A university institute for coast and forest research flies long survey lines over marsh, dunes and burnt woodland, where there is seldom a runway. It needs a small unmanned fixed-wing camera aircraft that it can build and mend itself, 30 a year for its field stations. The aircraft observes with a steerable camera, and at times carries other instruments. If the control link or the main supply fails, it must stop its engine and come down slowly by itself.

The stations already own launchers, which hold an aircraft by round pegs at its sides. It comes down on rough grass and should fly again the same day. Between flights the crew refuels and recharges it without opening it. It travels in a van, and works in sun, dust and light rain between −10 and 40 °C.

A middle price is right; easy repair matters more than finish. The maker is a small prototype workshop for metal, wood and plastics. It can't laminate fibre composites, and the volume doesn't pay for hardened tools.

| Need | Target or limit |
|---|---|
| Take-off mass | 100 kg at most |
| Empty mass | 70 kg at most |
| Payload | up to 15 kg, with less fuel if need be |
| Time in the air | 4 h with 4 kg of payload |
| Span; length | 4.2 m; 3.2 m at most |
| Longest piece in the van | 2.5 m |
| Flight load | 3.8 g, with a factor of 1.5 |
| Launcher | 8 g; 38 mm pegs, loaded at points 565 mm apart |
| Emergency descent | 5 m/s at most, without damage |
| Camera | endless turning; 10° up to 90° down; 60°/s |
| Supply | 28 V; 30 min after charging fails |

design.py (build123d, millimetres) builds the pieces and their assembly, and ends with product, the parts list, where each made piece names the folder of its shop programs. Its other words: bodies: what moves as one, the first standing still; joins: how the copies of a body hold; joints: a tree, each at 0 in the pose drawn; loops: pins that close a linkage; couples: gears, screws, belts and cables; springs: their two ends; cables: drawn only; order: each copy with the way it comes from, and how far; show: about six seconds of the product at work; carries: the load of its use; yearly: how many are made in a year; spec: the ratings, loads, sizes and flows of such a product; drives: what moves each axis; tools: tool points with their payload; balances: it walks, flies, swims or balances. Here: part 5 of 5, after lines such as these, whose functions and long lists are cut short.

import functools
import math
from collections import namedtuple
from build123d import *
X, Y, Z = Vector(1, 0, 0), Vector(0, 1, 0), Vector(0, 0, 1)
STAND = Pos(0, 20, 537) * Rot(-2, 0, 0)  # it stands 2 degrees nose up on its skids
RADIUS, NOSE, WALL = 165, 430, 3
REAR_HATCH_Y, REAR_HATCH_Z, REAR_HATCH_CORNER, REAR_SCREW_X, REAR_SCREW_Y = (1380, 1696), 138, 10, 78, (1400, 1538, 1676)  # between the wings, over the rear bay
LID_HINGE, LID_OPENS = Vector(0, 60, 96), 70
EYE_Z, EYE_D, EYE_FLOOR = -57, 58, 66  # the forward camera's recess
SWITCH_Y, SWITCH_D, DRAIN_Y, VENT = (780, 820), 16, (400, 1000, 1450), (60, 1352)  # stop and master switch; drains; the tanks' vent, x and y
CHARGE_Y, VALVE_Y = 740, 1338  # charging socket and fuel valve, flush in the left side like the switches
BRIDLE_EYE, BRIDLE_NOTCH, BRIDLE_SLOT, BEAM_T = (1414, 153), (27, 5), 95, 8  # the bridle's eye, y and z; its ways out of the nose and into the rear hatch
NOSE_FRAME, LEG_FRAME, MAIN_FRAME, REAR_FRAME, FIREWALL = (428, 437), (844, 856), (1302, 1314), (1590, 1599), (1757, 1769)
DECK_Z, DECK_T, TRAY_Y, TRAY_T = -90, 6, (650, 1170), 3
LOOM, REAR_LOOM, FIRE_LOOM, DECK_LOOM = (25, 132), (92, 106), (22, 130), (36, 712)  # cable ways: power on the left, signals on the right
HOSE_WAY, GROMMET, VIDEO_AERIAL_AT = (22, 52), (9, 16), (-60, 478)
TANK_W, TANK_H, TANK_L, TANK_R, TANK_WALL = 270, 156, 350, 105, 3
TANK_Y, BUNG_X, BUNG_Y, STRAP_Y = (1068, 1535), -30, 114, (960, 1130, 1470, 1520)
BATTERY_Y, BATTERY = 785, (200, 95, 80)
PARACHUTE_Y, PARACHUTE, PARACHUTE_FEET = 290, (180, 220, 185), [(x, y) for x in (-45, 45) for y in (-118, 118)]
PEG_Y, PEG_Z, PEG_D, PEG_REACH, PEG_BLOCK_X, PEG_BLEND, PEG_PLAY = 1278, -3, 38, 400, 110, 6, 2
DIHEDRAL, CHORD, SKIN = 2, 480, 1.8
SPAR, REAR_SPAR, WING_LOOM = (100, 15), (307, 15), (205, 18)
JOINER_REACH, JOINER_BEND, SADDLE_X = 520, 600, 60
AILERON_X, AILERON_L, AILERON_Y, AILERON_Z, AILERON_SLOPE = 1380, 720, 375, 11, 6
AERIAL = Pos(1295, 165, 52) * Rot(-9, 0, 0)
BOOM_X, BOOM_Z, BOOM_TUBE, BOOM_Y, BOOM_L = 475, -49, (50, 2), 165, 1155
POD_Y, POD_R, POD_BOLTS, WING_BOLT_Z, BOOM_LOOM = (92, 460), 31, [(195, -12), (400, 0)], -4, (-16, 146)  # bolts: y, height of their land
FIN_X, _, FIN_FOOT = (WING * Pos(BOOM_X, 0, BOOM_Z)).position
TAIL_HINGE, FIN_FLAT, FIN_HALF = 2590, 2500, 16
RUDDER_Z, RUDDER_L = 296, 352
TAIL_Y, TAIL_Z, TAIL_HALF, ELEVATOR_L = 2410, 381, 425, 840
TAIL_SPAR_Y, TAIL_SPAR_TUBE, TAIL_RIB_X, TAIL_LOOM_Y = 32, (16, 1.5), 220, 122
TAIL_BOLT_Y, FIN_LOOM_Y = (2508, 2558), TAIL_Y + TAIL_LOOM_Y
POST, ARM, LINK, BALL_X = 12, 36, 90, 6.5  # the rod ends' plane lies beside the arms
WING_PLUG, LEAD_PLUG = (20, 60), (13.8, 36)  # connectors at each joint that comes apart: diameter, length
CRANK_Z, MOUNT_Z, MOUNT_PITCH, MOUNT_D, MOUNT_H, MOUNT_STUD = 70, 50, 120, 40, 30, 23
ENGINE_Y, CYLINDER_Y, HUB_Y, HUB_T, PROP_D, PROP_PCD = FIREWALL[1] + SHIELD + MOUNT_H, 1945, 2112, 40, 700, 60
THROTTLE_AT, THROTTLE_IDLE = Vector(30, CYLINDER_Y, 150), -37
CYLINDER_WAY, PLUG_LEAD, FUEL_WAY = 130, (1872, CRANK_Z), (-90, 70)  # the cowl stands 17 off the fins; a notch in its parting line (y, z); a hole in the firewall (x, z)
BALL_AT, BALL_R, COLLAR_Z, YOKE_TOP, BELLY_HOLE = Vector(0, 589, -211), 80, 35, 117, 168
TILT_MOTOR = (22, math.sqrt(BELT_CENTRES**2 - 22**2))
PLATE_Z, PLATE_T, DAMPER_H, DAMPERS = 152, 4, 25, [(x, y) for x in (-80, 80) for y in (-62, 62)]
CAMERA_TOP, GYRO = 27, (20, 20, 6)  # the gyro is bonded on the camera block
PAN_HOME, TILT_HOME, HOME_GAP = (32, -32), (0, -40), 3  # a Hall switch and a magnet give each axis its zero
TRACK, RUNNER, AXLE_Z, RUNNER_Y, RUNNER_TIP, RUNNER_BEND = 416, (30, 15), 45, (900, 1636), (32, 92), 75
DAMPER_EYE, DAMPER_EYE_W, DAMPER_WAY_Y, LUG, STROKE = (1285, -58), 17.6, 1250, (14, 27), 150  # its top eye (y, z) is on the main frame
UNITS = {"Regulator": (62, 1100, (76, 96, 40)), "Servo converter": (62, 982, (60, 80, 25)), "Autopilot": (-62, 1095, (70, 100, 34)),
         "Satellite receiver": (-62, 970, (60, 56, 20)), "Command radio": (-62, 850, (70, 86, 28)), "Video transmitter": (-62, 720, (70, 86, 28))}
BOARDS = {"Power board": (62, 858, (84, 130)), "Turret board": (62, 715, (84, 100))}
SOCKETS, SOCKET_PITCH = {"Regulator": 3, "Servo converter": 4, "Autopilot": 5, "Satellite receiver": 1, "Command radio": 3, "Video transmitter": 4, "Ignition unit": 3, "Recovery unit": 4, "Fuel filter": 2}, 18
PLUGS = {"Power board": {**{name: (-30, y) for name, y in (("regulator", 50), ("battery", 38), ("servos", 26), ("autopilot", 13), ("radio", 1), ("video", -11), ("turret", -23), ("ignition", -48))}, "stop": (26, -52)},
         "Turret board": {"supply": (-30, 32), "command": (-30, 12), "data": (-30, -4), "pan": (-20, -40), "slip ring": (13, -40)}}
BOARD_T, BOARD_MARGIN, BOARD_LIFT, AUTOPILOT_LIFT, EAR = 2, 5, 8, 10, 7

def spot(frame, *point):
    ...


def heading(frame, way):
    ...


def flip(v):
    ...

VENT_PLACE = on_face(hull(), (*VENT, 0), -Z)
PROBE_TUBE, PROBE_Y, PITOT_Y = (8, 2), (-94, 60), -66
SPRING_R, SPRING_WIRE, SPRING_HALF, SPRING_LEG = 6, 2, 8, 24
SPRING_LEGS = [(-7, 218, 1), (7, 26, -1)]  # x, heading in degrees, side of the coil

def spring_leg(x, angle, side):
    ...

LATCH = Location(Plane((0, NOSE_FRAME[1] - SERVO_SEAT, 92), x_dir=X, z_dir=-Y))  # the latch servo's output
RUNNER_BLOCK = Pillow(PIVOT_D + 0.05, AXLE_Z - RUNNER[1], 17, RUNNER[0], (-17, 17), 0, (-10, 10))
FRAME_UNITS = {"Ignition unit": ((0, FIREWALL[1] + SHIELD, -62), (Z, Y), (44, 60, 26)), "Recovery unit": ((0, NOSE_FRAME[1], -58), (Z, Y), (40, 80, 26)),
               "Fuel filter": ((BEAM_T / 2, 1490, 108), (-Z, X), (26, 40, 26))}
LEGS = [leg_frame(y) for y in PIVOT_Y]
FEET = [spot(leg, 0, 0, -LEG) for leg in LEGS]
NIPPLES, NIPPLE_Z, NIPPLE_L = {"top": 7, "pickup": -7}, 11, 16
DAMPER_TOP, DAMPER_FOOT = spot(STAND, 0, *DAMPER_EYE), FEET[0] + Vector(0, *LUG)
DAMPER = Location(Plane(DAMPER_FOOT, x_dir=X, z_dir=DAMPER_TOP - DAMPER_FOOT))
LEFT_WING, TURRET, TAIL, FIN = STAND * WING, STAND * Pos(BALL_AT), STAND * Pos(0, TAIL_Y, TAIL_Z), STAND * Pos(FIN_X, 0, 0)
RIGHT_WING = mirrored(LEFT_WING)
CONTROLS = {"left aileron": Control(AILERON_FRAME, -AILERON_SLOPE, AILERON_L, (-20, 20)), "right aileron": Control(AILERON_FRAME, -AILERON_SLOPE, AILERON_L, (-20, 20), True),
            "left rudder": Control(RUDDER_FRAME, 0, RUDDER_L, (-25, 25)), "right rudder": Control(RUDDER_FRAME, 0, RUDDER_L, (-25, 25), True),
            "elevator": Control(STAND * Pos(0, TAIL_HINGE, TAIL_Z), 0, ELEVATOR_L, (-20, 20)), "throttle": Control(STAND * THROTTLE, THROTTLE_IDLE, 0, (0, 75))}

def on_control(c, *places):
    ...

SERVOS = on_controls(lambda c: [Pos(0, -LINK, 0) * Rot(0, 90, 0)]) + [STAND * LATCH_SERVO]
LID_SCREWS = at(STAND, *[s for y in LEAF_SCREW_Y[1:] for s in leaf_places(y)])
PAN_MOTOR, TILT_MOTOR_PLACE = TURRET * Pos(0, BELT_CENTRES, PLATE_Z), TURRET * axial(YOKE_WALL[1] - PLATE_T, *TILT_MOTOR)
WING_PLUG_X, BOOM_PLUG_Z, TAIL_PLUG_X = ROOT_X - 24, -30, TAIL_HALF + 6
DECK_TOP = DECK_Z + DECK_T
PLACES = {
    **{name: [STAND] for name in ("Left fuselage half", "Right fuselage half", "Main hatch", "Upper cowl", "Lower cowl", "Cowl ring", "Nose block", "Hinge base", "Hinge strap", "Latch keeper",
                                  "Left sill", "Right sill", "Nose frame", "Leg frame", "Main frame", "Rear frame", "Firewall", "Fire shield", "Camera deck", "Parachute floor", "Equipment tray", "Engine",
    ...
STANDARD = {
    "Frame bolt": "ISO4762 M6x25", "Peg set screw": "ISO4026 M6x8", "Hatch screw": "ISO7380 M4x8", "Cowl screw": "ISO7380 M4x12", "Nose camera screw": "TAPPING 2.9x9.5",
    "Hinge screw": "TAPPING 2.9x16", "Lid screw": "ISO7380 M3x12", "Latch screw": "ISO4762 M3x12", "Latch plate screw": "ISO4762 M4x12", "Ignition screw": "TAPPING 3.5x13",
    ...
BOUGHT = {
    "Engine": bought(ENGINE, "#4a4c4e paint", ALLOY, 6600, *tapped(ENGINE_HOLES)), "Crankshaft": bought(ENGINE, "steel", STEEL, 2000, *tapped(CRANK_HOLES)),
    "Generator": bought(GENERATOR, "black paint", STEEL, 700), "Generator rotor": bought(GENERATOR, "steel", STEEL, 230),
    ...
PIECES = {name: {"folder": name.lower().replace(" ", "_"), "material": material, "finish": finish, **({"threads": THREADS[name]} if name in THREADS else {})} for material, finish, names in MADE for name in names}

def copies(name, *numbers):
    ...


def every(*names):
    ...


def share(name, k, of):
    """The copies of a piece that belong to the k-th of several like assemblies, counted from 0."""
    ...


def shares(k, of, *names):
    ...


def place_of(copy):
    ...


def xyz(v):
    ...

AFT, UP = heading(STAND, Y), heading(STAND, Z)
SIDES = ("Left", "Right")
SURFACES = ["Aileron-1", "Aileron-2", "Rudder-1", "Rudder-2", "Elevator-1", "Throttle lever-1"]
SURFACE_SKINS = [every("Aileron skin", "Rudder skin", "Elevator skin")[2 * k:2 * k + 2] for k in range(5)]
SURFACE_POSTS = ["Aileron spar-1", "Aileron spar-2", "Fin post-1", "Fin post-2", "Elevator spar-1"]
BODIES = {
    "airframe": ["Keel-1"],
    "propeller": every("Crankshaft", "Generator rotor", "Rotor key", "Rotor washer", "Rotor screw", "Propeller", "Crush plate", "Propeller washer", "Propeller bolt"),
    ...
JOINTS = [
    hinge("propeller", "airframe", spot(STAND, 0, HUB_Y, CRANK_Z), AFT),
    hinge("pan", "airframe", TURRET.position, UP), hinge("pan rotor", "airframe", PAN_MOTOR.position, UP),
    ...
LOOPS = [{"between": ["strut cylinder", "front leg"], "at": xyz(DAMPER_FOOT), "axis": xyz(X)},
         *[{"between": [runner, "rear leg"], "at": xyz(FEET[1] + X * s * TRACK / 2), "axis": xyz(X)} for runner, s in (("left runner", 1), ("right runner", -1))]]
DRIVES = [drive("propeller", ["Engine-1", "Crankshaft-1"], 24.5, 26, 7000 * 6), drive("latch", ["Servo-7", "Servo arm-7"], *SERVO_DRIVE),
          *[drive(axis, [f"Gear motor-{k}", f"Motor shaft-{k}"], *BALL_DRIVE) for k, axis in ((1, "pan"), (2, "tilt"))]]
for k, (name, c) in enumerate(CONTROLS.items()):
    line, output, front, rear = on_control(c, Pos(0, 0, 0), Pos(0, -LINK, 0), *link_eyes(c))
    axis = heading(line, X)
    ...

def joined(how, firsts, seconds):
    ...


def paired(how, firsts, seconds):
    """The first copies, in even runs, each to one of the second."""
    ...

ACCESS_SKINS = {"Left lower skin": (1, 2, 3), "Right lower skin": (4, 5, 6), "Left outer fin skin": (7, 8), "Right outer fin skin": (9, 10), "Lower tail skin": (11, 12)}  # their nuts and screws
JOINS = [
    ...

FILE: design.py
    *joined("weld", copies("Strut lug"), ["Cross tube-1"]), *paired("weld", copies("Silencer end"), copies("Silencer")), *paired("weld", copies("Exhaust stub"), copies("Silencer")),
    *paired("weld", copies("Silencer sleeve"), copies("Silencer")),
    *paired("glue", copies("Tilt bearing outer"), copies("Yoke half")), *paired("glue", copies("Hinge fork"), SURFACE_POSTS), *paired("glue", copies("Hinge tongue"), SURFACES[:5]), *paired("glue", copies("Horn"), SURFACES[:5]),
    *joined("glue", every("Tail rib", "Tail servo rib", "Left tail saddle", "Right tail saddle"), every("Tail spar", "Upper tail skin", "Lower tail skin")),
    *joined("glue", ["Elevator spar-1"], every("Upper tail skin", "Lower tail skin")),
]
for k, skins in enumerate(SURFACE_SKINS):
    JOINS += [*joined("glue", [SURFACES[k], *shares(k, 5, "Flap rib", "Horn")], skins), [*skins, "glue"]]
for k, side in enumerate(SIDES):
    skins, fin_skins = every(f"{side} upper skin", f"{side} lower skin"), every(f"{side} outer fin skin", f"{side} inner fin skin")
    JOINS += [*joined("glue", shares(k, 2, "Root rib", "Wing rib", "Boom rib", "Short rib", "Wing servo rib", "Wing former", "Short former"), skins + share("Main spar", k, 2)),
              *joined("glue", shares(k, 2, "Root rib", "Wing rib", "Boom rib", "Wing former"), share("Rear spar", k, 2)), *joined("glue", [f"{side} wing tip-1", *shares(k, 2, "Aileron spar", "Nose strip")], skins),
              *joined("glue", shares(k, 2, "Root rib", "Wing rib", "Short rib"), share("Nose strip", k, 2)), [*skins, "glue"], [*fin_skins, "glue"], [f"Fin plate-{k + 1}", fin_skins[1], "glue"],
              *joined("glue", shares(k, 2, "Fin root", "Tail cone"), share("Boom", k, 2)), *joined("glue", shares(k, 2, "Fin root", "Fin post", "Fin rib", "Fin block", "Fin cap"), fin_skins),
              [f"Fin post-{k + 1}", f"Fin root-{k + 1}", "glue"]]


# The order of assembly

def put(names, toward=None, travel=60):
    return [{"put": names, **({"from": xyz(toward), "travel": travel} if toward else {})}]


def axially(names, travel=40, sign=1):
    """Each copy goes in along its own axis; those that point the same way go in together."""
    ways = {}
    for name in names:
        ways.setdefault(tuple(xyz(heading(place_of(name), Z) * sign)), []).append(name)
    return [step for way, alike in ways.items() for step in put(alike, way, travel)]


def group(name, way, travel, *runs):
    """An assembly that is built aside, and then put in."""
    return [{"group": name, "steps": [step for run in runs for step in run]}, *put([f"@{name}"], way, travel)]


def tied(names):
    return [{"put": [name], "in_place": "tied"} for name in names]


def frame_bolts(first, last):
    return [step for name in ("Frame washer", "Frame bolt") for step in axially(copies(name)[first:last])]


def servo_steps(k):
    return put([f"Servo-{k + 1}", f"Servo arm-{k + 1}"], heading(SERVOS[k], Z), 50) + axially(share("Servo screw", k, 7), 20)


def skin_steps(skin, way, travel, *more):
    """A skin, with the nuts for a servo's cover bonded inside it."""
    return group(skin.lower(), way, travel, put([f"{skin}-1"]), axially(copies("Anchor nut", *ACCESS_SKINS[skin]), 10, -1), *more)


def cover_steps(cover, skin, way):
    return put([cover], way) + axially(copies("Access screw", *ACCESS_SKINS[skin]), 15)


def link_steps(k):
    """The pushrod of a control, and before it the surface with its hinges and horn."""
    name, c = list(CONTROLS.items())[k]
    line, leaning = on_control(c, Pos(0, 0, 0), Rot(c.lean, 0, 0))
    ends = [shares(2 * k + n, 12, "Rod end", "Rod end ball") for n in (0, 1)]
    screws = [f"Link screw-{k + 1}", f"Horn bolt-{k + 1}" if c.length else "Link screw-7"]
    steps = group(f"{name} pushrod", -heading(line, Z) if c.length else X, 20, put(share("Pushrod", k, 6)), axially(share("Pushrod nut", k, 6), 20, -1),
                  put(ends[0], -heading(line, Y), 20), put(ends[1], heading(line, Y), 20)) + axially(screws, 25)
    if not c.length:
        return steps
    hinges = [put([fork, tongue], -heading(leaning, Y), 40) for fork, tongue in zip(share("Hinge fork", k, 5), share("Hinge tongue", k, 5))]
    skins = [put([skin], heading(leaning, Z) * s, 45) for skin, s in zip(SURFACE_SKINS[k], (1, -1))]
    return group(name, heading(line, Y), 60, put([SURFACES[k]]), put(shares(k, 5, "Horn", "Flap rib"), heading(leaning, Y), 30), *skins, *hinges) + steps + axially([f"Horn nut-{k + 1}"], 10)


def wing_steps(k):
    side, wing, one = SIDES[k], (LEFT_WING, RIGHT_WING)[k], lambda name: share(name, k, 2)
    out, up = heading(wing, X) * (1, -1)[k], heading(wing, Z)
    ribs = sorted(shares(k, 2, "Root rib", "Wing rib", "Boom rib", "Short rib", "Wing former", "Short former"), key=lambda rib: abs(place_of(rib).position.X))
    inboard = sum(abs(place_of(rib).position.X) < AILERON_X for rib in ribs)
    slid = lambda names: [step for name in names for step in put([name], out, 1600)]
    upper = group("upper skin with socket", up, 100, put(["Left upper skin-1"]), put(["Aerial socket-1"], -heading(wing * AERIAL, Z), 40), axially(["Aerial insert-1"], 20)) if k == 0 else put(["Right upper skin-1"], up, 100)
    return group(f"{side.lower()} wing", out, 400, put(one("Main spar")), slid(ribs[:inboard]),
                 group(f"{side.lower()} servo rib", out, 450, put(one("Wing servo rib")), servo_steps(k)), slid(ribs[inboard:]), put(one("Rear spar"), -out, 850), put(one("Aileron spar"), AFT), put(one("Nose strip"), -AFT),
                 skin_steps(f"{side} lower skin", -up, 100, axially(copies("Lead connector", k + 1), 40, -1)), upper, put([f"{side} wing tip-1"], out), link_steps(k),
                 cover_steps(f"Servo fairing-{k + 1}", f"{side} lower skin", -up)) + axially(one("Wing bolt"))


def boom_steps(k):
    """A boom with its pod and fin is plugged to the wing while it hangs below it, and is then lifted and bolted."""
    side, wing, one = SIDES[k], (LEFT_WING, RIGHT_WING)[k], lambda name: share(name, k, 2)
    return group(
        f"{side.lower()} boom", -heading(wing, Z), 60, put(one("Boom")), *[put([plug], -AFT, 270) for plug in one("Boom plug")[::-1]], put(one("Boom pod"), -AFT, 330),
        put(one("Fin root"), AFT, 400), axially(one("Boom grommet"), 130),
        put(one("Fin post"), AFT), put(one("Tail cone"), AFT), skin_steps(f"{side} outer fin skin", X * (1, -1)[k], 60),
        group(f"{side.lower()} fin rib", X * (-1, 1)[k], 60, put(one("Fin rib")), servo_steps(2 + k)), put(one("Fin block"), X * (-1, 1)[k]), put([f"{side} inner fin skin-1"], X * (-1, 1)[k]),
        put(one("Fin plate"), X * (-1, 1)[k]), put(one("Fin cap"), UP), link_steps(2 + k), cover_steps(f"{side} fin cover-1", f"{side} outer fin skin", X * (1, -1)[k])
    ) + axially(one("Boom washer")) + axially(one("Boom bolt"), 100)


def leg_steps(k):
    one, down = lambda name: share(name, k, 2), -heading(LEGS[k], Z)
    struts = [step for strut, eye in zip(one("Leg strut"), one("Leg eye")) for step in put([strut], -down, 30) + put([eye], -down, 30)]
    return group(("front leg", "rear leg")[k], -Z, 60, put(one("Cross tube")), axially(one("Leg axle")), struts, put(copies("Strut lug"), Vector(0, *LUG).normalized(), 20) * (k == 0)
                 ) + put(one("Pivot shaft"), X, 230) + axially(share("Skid washer", k, 4)) + axially(share("Skid screw", k, 4))


def yoke_steps(k):
    inward = X * (-1, 1)[k]
    return put([f"Yoke half-{k + 1}"]) + axially(share("Yoke insert", k, 2), 10) + put([f"Tilt bearing {ring}-{k + 1}" for ring in ("outer", "inner")], inward, 20)


def pan_bearing(k):
    return put([f"Pan bearing outer-{k}", f"Pan bearing inner-{k}"], UP, 30)


OUTBOARD = heading(LEFT_WING, X), -heading(RIGHT_WING, X)
ROUND_BEND = X.rotate(Axis(LEFT_WING.position, AFT), -DIHEDRAL / 2) * JOINER_BEND * math.radians(DIHEDRAL)
ORDER = [
    *put(["Keel-1"]),
    *put(["Leg frame-1"], UP, 80),
    *group("main frame", UP, 80, put(["Main joiner-1"]), [{"put": ["Bridle beam-1"], "path": [xyz(ROUND_BEND), xyz(OUTBOARD[0] * JOINER_REACH)]}], axially(["Fuel filter-1"]), axially(copies("Filter screw")),
           *[put([f"Joiner saddle-{k + 1}"], OUTBOARD[k], 500) for k in (0, 1)], put(["Main frame-1"], -AFT), frame_bolts(8, 12),
           put(every("Peg block", "Strut block", "Tapped strut block"), -AFT), frame_bolts(12, 22)),
    *group("rear frame", AFT, 80, put(["Rear joiner-1"]), *[put([f"Rear saddle-{k + 1}"], OUTBOARD[k], 500) for k in (0, 1)], put(["Rear frame-1"], AFT), frame_bolts(22, 26), put(["Frame edging-1"], AFT)),
    *put(copies("Leg bracket"), AFT), *axially(copies("Pivot bush"), 180), *frame_bolts(0, 8),
    *put(copies("Longeron"), -AFT, 800), *put(["Nose frame-1"], -AFT, 120), *axially(copies("Plywood nut", 1, 2), 10),
    *group("camera deck", UP, 300, put(["Camera deck-1"]), axially(copies("Camera damper")), axially(copies("Deck screw")), axially(["Video aerial-1"], 20, -1)),
    *put(["Parachute floor-1"], UP), *put(["Floor former-1"], -UP), *axially(copies("Plywood nut")[2:], 10), *put(["Recovery unit-1"], UP), *axially(copies("Recovery screw"), 25),
    *put(copies("Tank chock", 1, 2, 5, 6), AFT, 30), *put(copies("Tank chock", 3, 4), -AFT, 30),
    *put(["Fuel tank-1"], UP, 300), *put(["Fuel tank-2"], AFT, 260), *axially(copies("Tank bung"), 20), *tied(copies("Tank strap")),
    *put(copies("Rail"), -AFT, 1350), *put(every("Left sill", "Right sill"), -AFT, 900), *put(copies("Keel knee"), AFT, 80), *axially(copies("Knee bolt"), 20),
    *group("firewall", AFT, 60, put(["Firewall-1"]), put(["Fire shield-1"], AFT), axially(copies("Mount nut")), axially(copies("Firewall grommet")), put(copies("Tank chock", 7, 8), -AFT)),
    *frame_bolts(26, 30), *put(["Cowl ring-1"], AFT), *axially(copies("Cowl insert"), 10), *put(["Payload shelf-1"], UP), *axially(copies("Shelf screw"), 20),
    *put(["Rear sill-1"], UP), *axially(copies("Sill insert"), 10), *put(["Strut cylinder-1", "Strut piston-1"], -heading(DAMPER, Z), 150), *axially(["Strut top bolt-1"], 50),
    *group("left half", OUTBOARD[0], 560, put(["Left fuselage half-1"]), axially(every("Stop switch", "Master switch", "Charging socket", "Fuel valve", "Blanking plug")), axially(copies("Switch nut")),
           axially(copies("Static port", 1, 2) + ["Vent fitting-1"], 20)),
    *group("nose block", -X, 100, put(["Nose block-1"]), put(["Nose window-1"], -AFT, 70), put(["Nose camera-1"], AFT), axially(copies("Nose camera screw"))),
    *group("right half", OUTBOARD[1], 560, put(["Right fuselage half-1"]), axially(copies("Static port", 3, 4), 20)),
    *[step for k, side in enumerate(SIDES) for step in put([f"{side} root fairing-1"], OUTBOARD[k], 480)], *axially(copies("Wing connector")), *axially(copies("Pivot fairing"), 20),
    *axially(copies("Engine mount")), *axially(["Ignition unit-1"]), *axially(copies("Ignition screw")),
    *put(["Launch peg-1"], X, 600), *axially(copies("Peg collar"), 250), *axially(copies("Peg plug")), *axially(copies("Peg set screw"), 20),
    *group("probe", -AFT, 80, put(["Probe tube-1"]), put(["Probe base-1"], -AFT, 130), put(["Pitot head-1"], -AFT)),
    *leg_steps(0), *axially(["Strut foot bolt-1"]), *axially(["Strut nut-1"], 20), *leg_steps(1),
    *[step for k, side in enumerate(SIDES) for step in group(f"{side.lower()} runner", X * (1, -1)[k], 60, put([f"Runner-{k + 1}"]), put(share("Runner block", k, 2), Z), axially(share("Runner screw", k, 2)))],
    *axially(copies("Skid washer")[4:]), *axially(copies("Skid screw")[4:]),
    *group("engine", AFT, 60, put(["Engine-1", "Crankshaft-1"]), put(["Rotor key-1"], UP, 20), put(["Generator-1", "Generator rotor-1"], -AFT), axially(copies("Generator screw")),
           axially(["Rotor washer-1"]), axially(["Rotor screw-1"]),
           put(["Carburettor-1", "Throttle lever-1"], UP), axially(copies("Carburettor screw"), 90),
           put(["Servo plate-1"], X, 30), axially(copies("Throttle plate screw"), 30), servo_steps(5), link_steps(5),
           put(copies("Exhaust gasket"), -UP), *[group(f"{side.lower()} silencer", -UP, 40, put([f"Silencer-{k + 1}"]), axially(share("Silencer end", k, 2)), put(share("Silencer sleeve", k, 2), -UP),
                   put([f"Exhaust stub-{k + 1}"], -UP)) for k, side in enumerate(SIDES)],
           put(copies("Heat shield"), -UP, 120), axially(copies("Silencer screw"), 50)),
    *axially(copies("Engine bolt"), 20), *put(["Lower cowl-1"], -UP, 220), *put(["Upper cowl-1"], UP, 220), *axially(copies("Cowl screw"), 20),
    *group("turret", UP, 480, put(["Camera drum-1"]), axially(copies("Drum insert"), 10), axially(["Home magnet-2"], 10), axially(["Ball window-1"], 20), put(["Tilt hub-1"], -X, 130), axially(share("Hub screw", 0, 2), 20),
           group("camera block", -X, 90, put(["Zoom camera-1"]), axially(["Gyro module-1"], 10)), axially(copies("Camera screw")),
           group("drum lid", -X, 30, put(["Drum lid-1"]), put(["Tilt hub-2"], X), axially(share("Hub screw", 1, 2), 20)), axially(copies("Drum screw"), 20),
           group("driving arm", X, 90, yoke_steps(0), put(["Gear motor-2", "Motor shaft-2"], -X, 80), axially(copies("Motor washer", 3, 4), 20), axially(copies("Motor screw", 3, 4), 20),
                 axially(["Home switch-2"], 20), axially(["Home magnet-1"], 10)), group("idle arm", -X, 90, yoke_steps(1)),
           axially(copies("Yoke screw")), axially(["Tilt pulley-1", "Motor pulley-2"], 30), axially(copies("Pulley set screw", 2, 4), 10), [{"put": ["Belt-2"], "in_place": "wound"}],
           put(["Yoke cover-1"], X), put(["Yoke cover-2"], -X), axially(copies("Cover screw")), put(["Pan shaft-1"], UP), axially(copies("Flange screw"), 20),
           group("pan plate", UP, 70, put(["Pan housing-1"]), pan_bearing(1), put(["Outer spacer-1"], UP, 30), put(["Inner spacer-1"], UP, 30), pan_bearing(2), put(["Camera plate-1"], UP),
                 axially(copies("Housing screw"), 20), put(["Gear motor-1", "Motor shaft-1"], -UP), axially(copies("Motor washer", 1, 2), 20), axially(copies("Motor screw", 1, 2), 20),
                 axially(["Home switch-1"], 20)),
           put(["Pulley spacer-1"], UP), axially(["Pan pulley-1", "Motor pulley-1"]), axially(["Pan nut-1"], 20), axially(copies("Pulley set screw", 1, 3), 10), [{"put": ["Belt-1"], "in_place": "wound"}],
           axially(copies("Slip ring post")), put(["Slip ring-1", "Slip ring rotor-1"], UP), axially(copies("Slip ring screw"), 20)),
    *axially(copies("Camera plate screw"), 20), *put(["Battery-1"], UP, 280), *tied(["Battery strap-1"]),
    *group("equipment tray", UP, 160, put(["Equipment tray-1"]), axially(every("Board spacer", "Autopilot damper"), 20), axially(every(*UNITS, *BOARDS)), axially(every("Board screw", "Unit screw"), 20)),
    *axially(copies("Tray screw"), 20), *put(["Parachute-1"], UP, 280), *axially(copies("Parachute screw"), 20),
    *group("parachute lid", UP, 90, put(["Parachute lid-1"]), put(["Latch keeper-1"], -UP), put(["Hinge strap-1"], UP), axially(copies("Lid screw"), 20), axially(copies("Lid nut"), 15),
           put(["Lid spring-1"], -heading(STAND, spring_leg(*SPRING_LEGS[1])[1]), 30), put(["Hinge base-1"], heading(STAND, spring_leg(*SPRING_LEGS[0])[1]), 30), axially(["Hinge pin-1"], 50)),
    *axially(copies("Hinge screw"), 25),
    *group("latch", AFT, 60, put(["Servo plate-2"]), servo_steps(6), axially(["Latch roller-1"], 20), axially(["Latch screw-1"], 20)), *axially(copies("Latch plate screw"), 20),
    # The tailplane is plugged to the right fin and pushed home sideways; the left boom then closes it in
    *wing_steps(0), *wing_steps(1), *boom_steps(1),
    *group("tailplane", X, 60, put(["Tail spar-1"]), group("elevator servo rib", -X, 450, put(["Tail servo rib-1"]), servo_steps(4)), put(["Tail rib-1"], X, 250), put(["Tail rib-2"], -X, 250),
           put(["Elevator spar-1"], AFT), skin_steps("Lower tail skin", -UP, 60), put(["Upper tail skin-1"], UP), put(["Tail blister-1"], UP), put(["Left tail saddle-1"], X), put(["Right tail saddle-1"], -X),
           axially(copies("Tail insert"), 20), axially(["Lead connector-3"], 40), cover_steps("Tail cover-1", "Lower tail skin", -UP), link_steps(4)),
    *axially(copies("Tail washer", 3, 4)), *axially(copies("Tail bolt", 3, 4), 60), *boom_steps(0), *axially(copies("Tail washer", 1, 2)), *axially(copies("Tail bolt", 1, 2), 60),
    *put(every("Main hatch", "Rear hatch"), UP, 160), *axially(copies("Hatch screw"), 20),
    *put(["Propeller-1"], AFT), *put(["Crush plate-1"], AFT), *axially(copies("Propeller washer")), *axially(copies("Propeller bolt"), 70), *axially(["Aerial base-1"], 30), *axially(["Aerial whip-1"], 30),
]


# Cables and hoses
#
# Rails:  28 V, 10.7 A   generator and regulator, with the battery floating on it behind the master switch; fused on the power board
#         7.4 V, 30 A    servo converter (10 A fuse); each of its outputs has a 5 A fuse, and takes its signal from the autopilot
#         7.4 V, 5 A     the recovery unit's own cell, which the autopilot's lead keeps charged through a diode
#         12 V, 3 A      step-down converter on the turret board (3 A fuse)
# Loads:  six servos, 4 A each at stall: one fused output and one three-core lead of 0.5 mm2 each, with a connector at each wing root, boom and the tailplane
#         the lid's latch servo and the parachute's release: recovery unit. It stops the engine, unlatches and releases on the autopilot's order, on that of its
#         own receiver, or by itself when in flight the autopilot's heartbeat ends or the aircraft tumbles
#         pan and tilt motors, 1.2 A each, with their encoders and home switches: two DRV8871 bridges and the controller on the turret board; tilt through the slip ring
#         gyro on the camera block: 5 V and I2C through the slip ring to that controller, which drives both motors against the rates that it reads
# zoom camera, the turret board and on to the video transmitter and its aerial under the deck; nose camera: video transmitter
#         ignition: sealed relay on the power board (3 A fuse), which the autopilot holds shut; the stop switch and the recovery unit lie in its coil and cut the engine
#         speed pickup, head sensor, pitot and static hoses, satellite receiver and command radio: autopilot inputs
# Fuel:   vent, front tank, rear tank, filling and shut-off valve, filter, carburettor. The rear tank, near the centre of mass, fills first and empties last.
#         The aircraft is fuelled and charged from outside, with its hatches shut

def cable(d, *runs, finish="black rubber"):
    """A cable through runs of points, each run on one body."""
    given = [(body, q) for body, points in runs for q in points]
    spots = given[:1]
    for (_, a), (body, b) in zip(given, given[1:]):
        step = (b - a).normalized() * 50  # a long run is clipped down near both ends
        spots += [(body, a + step), (body, b - step)] * ((b - a).length > 180) + [(body, b)]
    legs = [(b - a).normalized() for (_, a), (_, b) in zip(spots, spots[1:])]
    ways = [legs[0], *[(a + b).normalized() for a, b in zip(legs, legs[1:])], legs[-1]]
    return {"d": d, "finish": finish, "through": [[body, xyz(q), xyz(way)] for (body, q), way in zip(spots, ways)]}


def route(frame, *points):
    return [spot(frame, *q) for q in points]


def fixed(d, *runs, **more):
    return cable(d, ("airframe", [q for run in runs for q in run]), **more)


def socket(name, k, rise=32):
    """Out of a unit's k-th socket, and up into the aisle."""
    (w, _, _), count = {**UNITS, **FRAME_UNITS}[name][2], SOCKETS[name]
    y = (k - (count - 1) / 2) * SOCKET_PITCH
    return route(PLACES[name][0], (w / 2 + 2, y, 11), (w / 2 + 6, y, 11), *[(w / 2 + 20, y, 11 + rise)] * (name in UNITS))


def plug(board, name):
    """Straight up from a connector on a board."""
    x, y = PLUGS[board][name]
    return route(PLACES[board][0], (x, y, BOARD_T), (x, y, 22))


def inside(*points):
    return route(STAND, *points)


def on_side(k, points):
    return [flip(q) for q in points] if k else points


def into_wing(k, lane):
    """From the aisle through the main frame to a wing's connector; lanes lie side by side."""
    return on_side(k, inside((12 + 4 * lane, 1200, 126), (LOOM[0] + 5 * lane, MAIN_FRAME[0] - 10, LOOM[1] - 6), (LOOM[0] + 5 * lane, MAIN_FRAME[1] + 20, LOOM[1] - 6), (55 + 5 * lane, 1440 - 4 * lane, 112))
                   + route(LEFT_WING, *[(x, WING_LOOM[0] - 5 * lane, WING_LOOM[1]) for x in (125, 160, WING_PLUG_X)]))


def from_root(k, lane):
    return on_side(k, route(LEFT_WING, *[(WING_PLUG_X + WING_PLUG[1] + x, WING_LOOM[0] - 5 * lane, WING_LOOM[1]) for x in (0, 24)]))


def to_boom(k, lane):
    """Through the wing to the connector over a boom's pod."""
    x, y, z = BOOM_X + BOOM_LOOM[0], BOOM_LOOM[1] + 2 * lane, BOOM_PLUG_Z + LEAD_PLUG[1]
    return on_side(k, route(LEFT_WING, (400, 160, 24 + 2 * lane), (x - 16, y, z + 20), (x, y, z + 6), (x, y, z)))


def along_boom(k, lane):
    """From that connector through the pod, along the boom and up into the fin."""
    x, y = BOOM_X + BOOM_LOOM[0], BOOM_LOOM[1]
    return on_side(k, route(LEFT_WING, (x, y + 2 * lane, BOOM_PLUG_Z), (x, y + 2 * lane + 1, BOOM_PLUG_Z - 5), *[(x + 3, along, BOOM_Z - 2 * lane) for along in (y + 20, *[bolt + s for bolt, _ in POD_BOLTS for s in (-15, 15)], 600)])
                   + route(FIN, (-8, FIN_LOOM_Y - 60, FIN_FOOT - 2 * lane), (0, FIN_LOOM_Y + 2 * lane - 2, FIN_FOOT + 16), (0, FIN_LOOM_Y + 2 * lane, FIN_FOOT + 50), (0, FIN_LOOM_Y + 2 * lane, RUDDER_Z)))


def to_firewall(k, dx, dz):
    """Aft over the main joiner, and round the side of the rear bay."""
    ways = [(LOOM, MAIN_FRAME[0] - 40), (LOOM, MAIN_FRAME[1] + 10), *[(REAR_LOOM, REAR_FRAME[0] + y) for y in (-40, -10, 20, 80)], (FIRE_LOOM, FIREWALL[0] - 30), (FIRE_LOOM, FIREWALL[0] - 12)]
    return on_side(k, inside(*[(x + dx, y, z + dz) for (x, z), y in ways]))


def through_firewall(k, dx, dz):
    return on_side(k, inside(*[(FIRE_LOOM[0] + dx, y, FIRE_LOOM[1] + dz) for y in (FIREWALL[0] - 2, FIREWALL[1] - 2, FIREWALL[1] + 4)]))


def from_nose(k, z, end):
    """Round the parachute, through the nose frame and up to the tray."""
    return on_side(k, inside((80, 165, z), (106, 240, z), (108, NOSE_FRAME[0] - 20, z), (108, NOSE_FRAME[1] + 20, z), (85, 570, z + 40), (25, 640, end)))


def nipple(k, name):
    return route(PLACES["Tank bung"][k], (NIPPLES[name], NIPPLE_L, NIPPLE_Z), (NIPPLES[name], NIPPLE_L + 8, NIPPLE_Z))


AP, POWER, TURRET_BOARD, CONVERTER, RECOVERY = "Autopilot", "Power board", "Turret board", "Servo converter", "Recovery unit"
LANYARD = [(14, 142, 66), (14, 151, 48), (14, 165, 50), (14, 173, 74), (14, 183, 96), (14, 196, 102), (14, 210, 99.7)]
HOSE, FUEL = {"finish": "white plastic"}, {"finish": "yellow plastic"}
CABLES = [
    fixed(5, socket("Regulator", 0), inside((10, 1150, 130)), to_firewall(0, 0, 2), through_firewall(0, 0, 1.7), inside((24, 1783, 122), (22, 1785, CRANK_Z + 28.5))),
    fixed(5, socket("Regulator", 2), inside((8, 1020, 122), (20, 940, 118)), plug(POWER, "regulator")[::-1], finish="red rubber"),
    fixed(5, inside((70, SWITCH_Y[1], DECK_TOP + BATTERY[2]), (74, SWITCH_Y[1], 12), (104, SWITCH_Y[1], 14), (124, SWITCH_Y[1], 1), (RADIUS - 30, SWITCH_Y[1], 0)), finish="red rubber"),
    fixed(5, inside((142, SWITCH_Y[1], SWITCH_D / 2), (139, 822, 32), (138, 826, 62), (112, 850, 96), (58, 884, 112)), plug(POWER, "battery")[::-1], finish="red rubber"),
    fixed(4, plug(POWER, "servos"), inside((24, 895, 128), (12, 935, 126)), socket(CONVERTER, 3)[::-1], finish="red rubber"),
    fixed(4, socket(CONVERTER, 2), inside((4, 1015, 116)), socket(AP, 0)[::-1]),
    fixed(4, inside((70, CHARGE_Y + 6, DECK_TOP + BATTERY[2]), (74, CHARGE_Y + 6, 12), (104, CHARGE_Y + 2, 14), (124, CHARGE_Y, 1), (RADIUS - 30, CHARGE_Y, 0)), finish="red rubber"),
    fixed(3, plug(POWER, "autopilot"), inside((14, 885, 134), (-2, 1030, 134)), socket(AP, 1)[::-1]),
    fixed(3, plug(POWER, "radio"), inside((12, 850, 112)), socket("Command radio", 1)[::-1]),
    fixed(3, plug(POWER, "video"), inside((14, 815, 122), (-2, 765, 118)), socket("Video transmitter", 3)[::-1]),
    fixed(3, plug(POWER, "turret"), inside((32, 812, 108), (32, 770, 108)), plug(TURRET_BOARD, "supply")[::-1]),
    fixed(3, plug(POWER, "stop"), inside((112, 800, 92), (139, 790, 62), (139, 786, 32), (142, SWITCH_Y[0], SWITCH_D / 2))),
    fixed(3, plug(POWER, "ignition"), inside((34, 850, 138), (26, 1150, 140)), to_firewall(0, -5, 0), through_firewall(0, 0, -2.6),
          inside((31, 1781, 116), (33, 1782, 98), (44, 1783, 70), (34, 1783, 32), (6, 1781, -2)), socket("Ignition unit", 1)[::-1]),
    *[fixed(3.5, socket("Ignition unit", 2 - 2 * k), on_side(k, inside((21, 1782, -8), (42, 1786, 22), (76, 1789, 40), (92, 1815, 54), (96, 1852, 66), (108, *PLUG_LEAD), (150, *PLUG_LEAD), (192, 1892, CRANK_Z), (198, CYLINDER_Y - 9, CRANK_Z))), finish="red rubber") for k in (0, 1)],
    fixed(3, socket("Satellite receiver", 0), inside((-12, 1020, 116)), socket(AP, 1)[::-1]),
    fixed(3, socket("Command radio", 2), inside((-10, 900, 122), (-12, 1040, 124)), socket(AP, 1)[::-1]),
    fixed(3, plug(TURRET_BOARD, "data"), inside((12, 722, 112)), socket("Video transmitter", 2)[::-1]),
    fixed(3, plug(TURRET_BOARD, "command"), inside((16, 725, 128), (-4, 800, 130)), socket("Command radio", 0)[::-1]),
    fixed(3, socket("Command radio", 0), inside((0, 880, 140), (4, 1150, 136)), into_wing(0, -1)),
    fixed(3, from_root(0, -1), route(LEFT_WING, (740, 200, 22), (1190, 185, 22), (1268, 165, 20)), route(LEFT_WING * AERIAL, (0, 0, -18), (0, 0, -6))),
    *[fixed(3, socket(CONVERTER, k), inside((6 - 8 * k, 1060, 126)), into_wing(k, lane)) for k, lane in ((0, 0), (1, 0), (0, 1), (1, 1), (1, -1))],
    *[fixed(3, from_root(k, 0), on_side(k, route(LEFT_WING, (740, 215, 18), (1190, 235, 16), (1266, 248, 16), (1310, 268, AILERON_Z), (AILERON_X - 44, 270, AILERON_Z)))) for k in (0, 1)],
    *[fixed(3, from_root(k, -lane), to_boom(k, lane)) for k, lane in ((0, -1), (1, -1), (1, 1))],
    *[fixed(3, along_boom(k, -1), on_side(k, route(FIN, (0, FIN_LOOM_Y - 4, RUDDER_Z + 24), (0, TAIL_HINGE - LINK + 10, RUDDER_Z + 37)))) for k in (0, 1)],
    fixed(3, along_boom(1, 1), on_side(1, route(FIN, (2, FIN_LOOM_Y, TAIL_Z - 16), (-1, FIN_LOOM_Y, TAIL_Z - 4))), route(TAIL, (-TAIL_PLUG_X - LEAD_PLUG[1], TAIL_LOOM_Y, 0))),
    fixed(3, route(TAIL, (-TAIL_PLUG_X, TAIL_LOOM_Y, 0), (-TAIL_RIB_X, TAIL_LOOM_Y, 0), (-90, 92, 0), (-44, 90, 0))),
    fixed(3, socket(AP, 3), inside((-2, 1050, 148), (-2, 700, 142), (10, 560, 70), (10, 470, 12), (9, 450, -12)), socket(RECOVERY, 2)[::-1]),
    fixed(3, socket(RECOVERY, 1), inside((-9, 448, -14), (-9, 440, 2), (-9, NOSE_FRAME[0] - 10, 8), (-9, PARACHUTE_Y + PARACHUTE[1] / 2, 8))),
    fixed(3, socket(RECOVERY, 3), inside((30, 450, -10), (70, 490, 12), (100, 720, 15), (110, 768, 6), (124, SWITCH_Y[0], 0), (RADIUS - 30, SWITCH_Y[0], 0))),
    fixed(3, socket(CONVERTER, 1), inside((-6, 1060, 130), (-14, 1180, 134)), to_firewall(1, 2, 2), through_firewall(1, -1, 2), inside((-12, 1800, 144), (-6, CYLINDER_Y - LINK - 30, THROTTLE_AT.Z))),
    fixed(3, socket(AP, 4), inside((-14, 1185, 128)), to_firewall(1, -3, 0), through_firewall(1, 1.5, -1.5), inside((-27, 1810, 128), (-26, 1830, 112), (-25, 1833, CRANK_Z + 24.5))),
    fixed(3, socket(RECOVERY, 0), inside((-27, 452, 0), (-26, 488, 55), (-22, 492, 80), (-20, 480, LATCH.position.Z), (-20, LATCH.position.Y + 44, LATCH.position.Z))),
    fixed(3, inside((0, EYE_FLOOR + 36, EYE_Z), (-6, 118, EYE_Z + 2)), from_nose(1, -22, 84), inside((-10, 675, 104)), socket("Video transmitter", 1)[::-1]),
    fixed(3, route(PLACES["Video aerial"][0], (0, 0, 14), (0, 0, 40)), inside((-58, 520, 20), (-40, 600, 84), (-12, 655, 106)), socket("Video transmitter", 0)[::-1]),
    fixed(4, inside((0, PROBE_Y[1], 0), (0, 85, 0), (-30, 130, 0)), from_nose(1, 0, 112), inside((-18, 720, 132), (-18, 1040, 136)), socket(AP, 2)[::-1], **HOSE),
    *[fixed(3, route(PLACES["Static port"][2 * k + 1], (0, 0, -12), (0, 0, -18)), from_nose(k, -11, 124), on_side(k, inside((10, 740, 146), (10, 1040, 146))), socket(AP, 2)[::-1], **HOSE) for k in (0, 1)],
    fixed(3, plug(TURRET_BOARD, "pan"), inside((40, 655, 98), (40, 630, 62), (38, 665, 10), (*DECK_LOOM, -45), (*DECK_LOOM, DECK_Z - 4), (26, 702, -112)), route(PAN_MOTOR, (9.5, 5.5, -57))),
    fixed(5, plug(TURRET_BOARD, "slip ring"), inside((66, 645, 104), (18, 598, 70)), route(PLACES["Slip ring"][0], (0, 0, 48), (0, 0, 28))),
    cable(3, ("pan", route(TURRET, (0, 2.5, PLATE_Z + 19), (0, 2.5, YOKE_TOP - 2), (-10, 6, 102), (-26, 12, 97), (-27, TILT_MOTOR[0], TILT_MOTOR[1]), (-13, *TILT_MOTOR)))),
    cable(2.5, ("pan", route(TURRET, (0, -2.5, PLATE_Z + 19), (0, -2.5, YOKE_TOP - 2), (-16, -2, 101), (-40, 13, 98), (-54, 14, 97), (-64, 10, 80), (-64, 4, 40), (-70, 1, 20), (-75, 0, 7))), ("tilt", route(TURRET, (-69, 0, 0), (-25, 0, 0)))),
    cable(1.5, ("tilt", route(TURRET, (-GYRO[0] / 2, 0, 30), (-24, 0, 31), (-32, 0, 26), (-32, 0, 17), (-25, 0, 12)))),
    fixed(2, route(PLACES["Home switch"][0], (0, 0, 14), (0, 0, 40)), inside((46, 600, 44), (46, 630, 68), (46, 655, 102)), plug(TURRET_BOARD, "pan")[::-1]),
    cable(2, ("pan", route(TURRET, (3.5, 0, PLATE_Z + 19), (3.5, 0, YOKE_TOP - 2), (16, -4, 101), (40, -13, 98), (53, -14, 98), (61, -18, 86), (60, -25, 68), (57, -34, 35), (57, -40, 0), (58, -26, -31), (58, -2.5, TILT_HOME[1])))),
    *[fixed(3, route(PLACES["Static port"][2 * k], (0, 0, -12), (0, 0, -18)), on_side(k, inside((66, 125, 22), (80, 165, -11))), **HOSE) for k in (0, 1)],
    fixed(6, nipple(0, "top"), inside((-HOSE_WAY[0], MAIN_FRAME[0] - 10, HOSE_WAY[1]), (-HOSE_WAY[0], MAIN_FRAME[1] + 4, HOSE_WAY[1]), (-19, 1337, 41), (-10, 1345, 10), (5, 1348, -60), (35, 1351, -98)),
          route(STAND * VENT_PLACE, (0, 0, -30), (0, 0, -13.9)), **FUEL),
    *[fixed(6, route(PLACES["Tank bung"][k], (NIPPLES["pickup"], 0, -8), (NIPPLES["pickup"], 0, -24), (4, -40, -100), (-BUNG_X, -BUNG_Y, 8 - TANK_H)), **FUEL) for k in (0, 1)],
    fixed(6, nipple(0, "pickup"), inside((-30, 1232, 57), (-6, 1256, 58), (19, 1280, 53), *[(HOSE_WAY[0], y, HOSE_WAY[1]) for y in (MAIN_FRAME[0] - 4, MAIN_FRAME[1] + 10)]), nipple(1, "top")[::-1], **FUEL),
    fixed(6, nipple(1, "pickup"), inside((46, 1374, 48), (76, 1358, 45), (96, 1344, 22), (114, VALVE_Y, -1), (RADIUS - 30, VALVE_Y, -4)), **FUEL),
    fixed(6, inside((RADIUS - 30, VALVE_Y, 4), (116, VALVE_Y, 8), (100, 1342, 30), (92, 1366, 50), (75, 1420, 50), (45, 1465, 50), (22, 1479, 58), (15, 1481, 78)), socket("Fuel filter", 0)[::-1], **FUEL),
    fixed(6, socket("Fuel filter", 1), inside((15, 1499, 72), (6, 1503, 53), (-15, 1512, 47), (-60, 1535, 49), (-87, 1562, 62), *[(FUEL_WAY[0], y, FUEL_WAY[1]) for y in (REAR_FRAME[0] - 4, REAR_FRAME[1] + 10, FIREWALL[0] - 6, 1785)],
                                              (-86, 1820, 84), (-68, 1870, 112), (-48, 1920, 132), (-22, 1940, 140)), **FUEL),
    # The lid's lanyard, tied under a nut of the hinge strap and to the canopy's bag. It stays the open lid on the ground; in flight the lid pulls on the bag by it
    cable(2.5, ("lid", route(LID_SCREWS[2], (0, 0, -7.5), (0, 0, -14))), ("airframe", inside(*LANYARD)), **HOSE),

    # The parachute's bridle: flat webbing under tear-away tape along the back, then through the beam's eye, so that the aircraft hangs level
    fixed(1.2, inside((0, PARACHUTE_Y + PARACHUTE[1] / 2, 50), (20, 408, 70), (34, 416, 110), (26, 423, 146), (4, 427, 158), (0, 433, 160), (0, 436, 165), (0, 442, RADIUS + 1.2), (0, 470, RADIUS + 0.8),
                      (0, REAR_HATCH_Y[0] - 30, RADIUS + 0.8), (0, REAR_HATCH_Y[0] + 4, RADIUS + 0.8), (8, BRIDLE_EYE[0] - 10, RADIUS - 3),
                      *[(x, *BRIDLE_EYE) for x in (BEAM_T - 1, 1 - BEAM_T)], (-8, BRIDLE_EYE[0] - 10, RADIUS - 3), (0, REAR_HATCH_Y[0] + 8, RADIUS + 0.8)), **HOSE),
]

SHOW = [
    {"move": {"propeller": 360, "pan": 180, "tilt": -30}, "seconds": 1.5},
    {"move": {"propeller": 1080, "throttle": 75, "elevator": 20, "pan": 230, "tilt": -60}, "seconds": 1.2},
    {"move": {"propeller": 2160, "elevator": -10, "left aileron": 20, "right aileron": -20, "left rudder": 25, "right rudder": -25, "pan": 130, "tilt": -90}, "seconds": 1.2},
    {"move": {"propeller": 3240, "elevator": 0, "left aileron": -20, "right aileron": 20, "left rudder": -25, "right rudder": 25, "pan": 200, "tilt": -20}, "seconds": 1.2},
    {"move": {"propeller": 3600, "throttle": 0, "left aileron": 0, "right aileron": 0, "left rudder": 0, "right rudder": 0, "pan": 360, "tilt": 0, "latch": 60}, "seconds": 1},
    {"move": {"lid": LID_OPENS}, "seconds": 0.6},
]

# It takes off with 100 kg at most: full tanks (24 litres) and 4 kg of payload, or 15 kg of payload and 9 litres. A third of the payload stands on the deck and
# two thirds on the shelf, which keeps the centre of mass between 18 and 26 % of the chord.
# At that mass: each wing's net lift at 3.8 g, where it gives the spread lift's moment at the joiner's end; each side of the peg at a launch of 8 g; a runner on a stone;
# the strut and a runner's blocks in a landing under the canopy; the canopy's opening at 5 g; the ejector's recoil
LOADS = [{"on": "Main spar-1", "newtons": 1520, "way": xyz(UP), "at": xyz(spot(LEFT_WING, 975, *SPAR))},
         {"on": "Launch peg-1", "newtons": 3925, "way": xyz(-AFT), "at": xyz(spot(STAND, (RADIUS + PEG_REACH) / 2, PEG_Y, PEG_Z))},
         {"on": "Runner-1", "newtons": 1325, "way": xyz(Z), "at": xyz((FEET[0] + FEET[1]) / 2 + Vector(TRACK / 2, 0, -AXLE_Z))},
         {"on": "Strut top bolt-1", "newtons": 8000, "way": xyz(heading(DAMPER, Z)), "at": xyz(DAMPER_TOP)},
         *[{"on": f"Runner block-{k + 1}", "newtons": newtons, "way": xyz(Z), "at": xyz(FEET[k] + X * TRACK / 2 - Z * RUNNER_BLOCK.height)} for k, newtons in enumerate((1800, 3200))],
         {"on": "Bridle beam-1", "newtons": 4900, "way": xyz(UP), "at": xyz(spot(STAND, 0, *BRIDLE_EYE))},
         {"on": "Parachute floor-1", "newtons": 600, "way": xyz(-UP), "at": xyz(spot(STAND, 0, PARACHUTE_Y, DECK_TOP))}]
FLOWS = [{"of": "petrol", "bar": 0.1, "bore": 3, **{end: xyz(spot(bung, x, NIPPLE_L - 2, NIPPLE_Z)) for end, x in zip(("in", "out"), NIPPLES.values())}} for bung in PLACES["Tank bung"]]

product = {
    "name": "Twin-boom camera aircraft", "yearly": 30,
    "pieces": {**PIECES, **BOUGHT, **{name: {"bought": kind} for name, kind in STANDARD.items()}},
    "bodies": BODIES, "joins": JOINS, "joints": JOINTS, "loops": LOOPS, "drives": DRIVES, "balances": True,
    "couples": [{"follows": f"{axis} rotor", "drive": axis, "between": [f"Motor pulley-{k}", f"{axis.title()} pulley-1"], "belt": f"Belt-{k}"} for k, axis in ((1, "pan"), (2, "tilt"))],
    "springs": [{"copy": "Lid spring-1", **{end: [body, xyz(spot(STAND, LID_HINGE + spring_leg(*leg)[0] + spring_leg(*leg)[1] * SPRING_LEG))] for end, body, leg in zip(("from", "to"), ("airframe", "lid"), SPRING_LEGS)}}],
    # The ball carries its camera block; the rest of the payload is shared between the deck and the shelf
    "tools": [{"on": "Camera drum-1", "at": xyz(spot(TURRET, 0, 0, 0)), "payload_kg": 0.5}],
    "carries": [{"on": ["Camera deck-1"], "newtons": 150}, {"on": ["Payload shelf-1"], "newtons": 150}],
    "cables": CABLES, "order": ORDER, "show": SHOW,
    "spec": {"size": [3810, 2830, None], "grams": 70000, "volts": 28, "loads": LOADS, "flows": FLOWS},
}
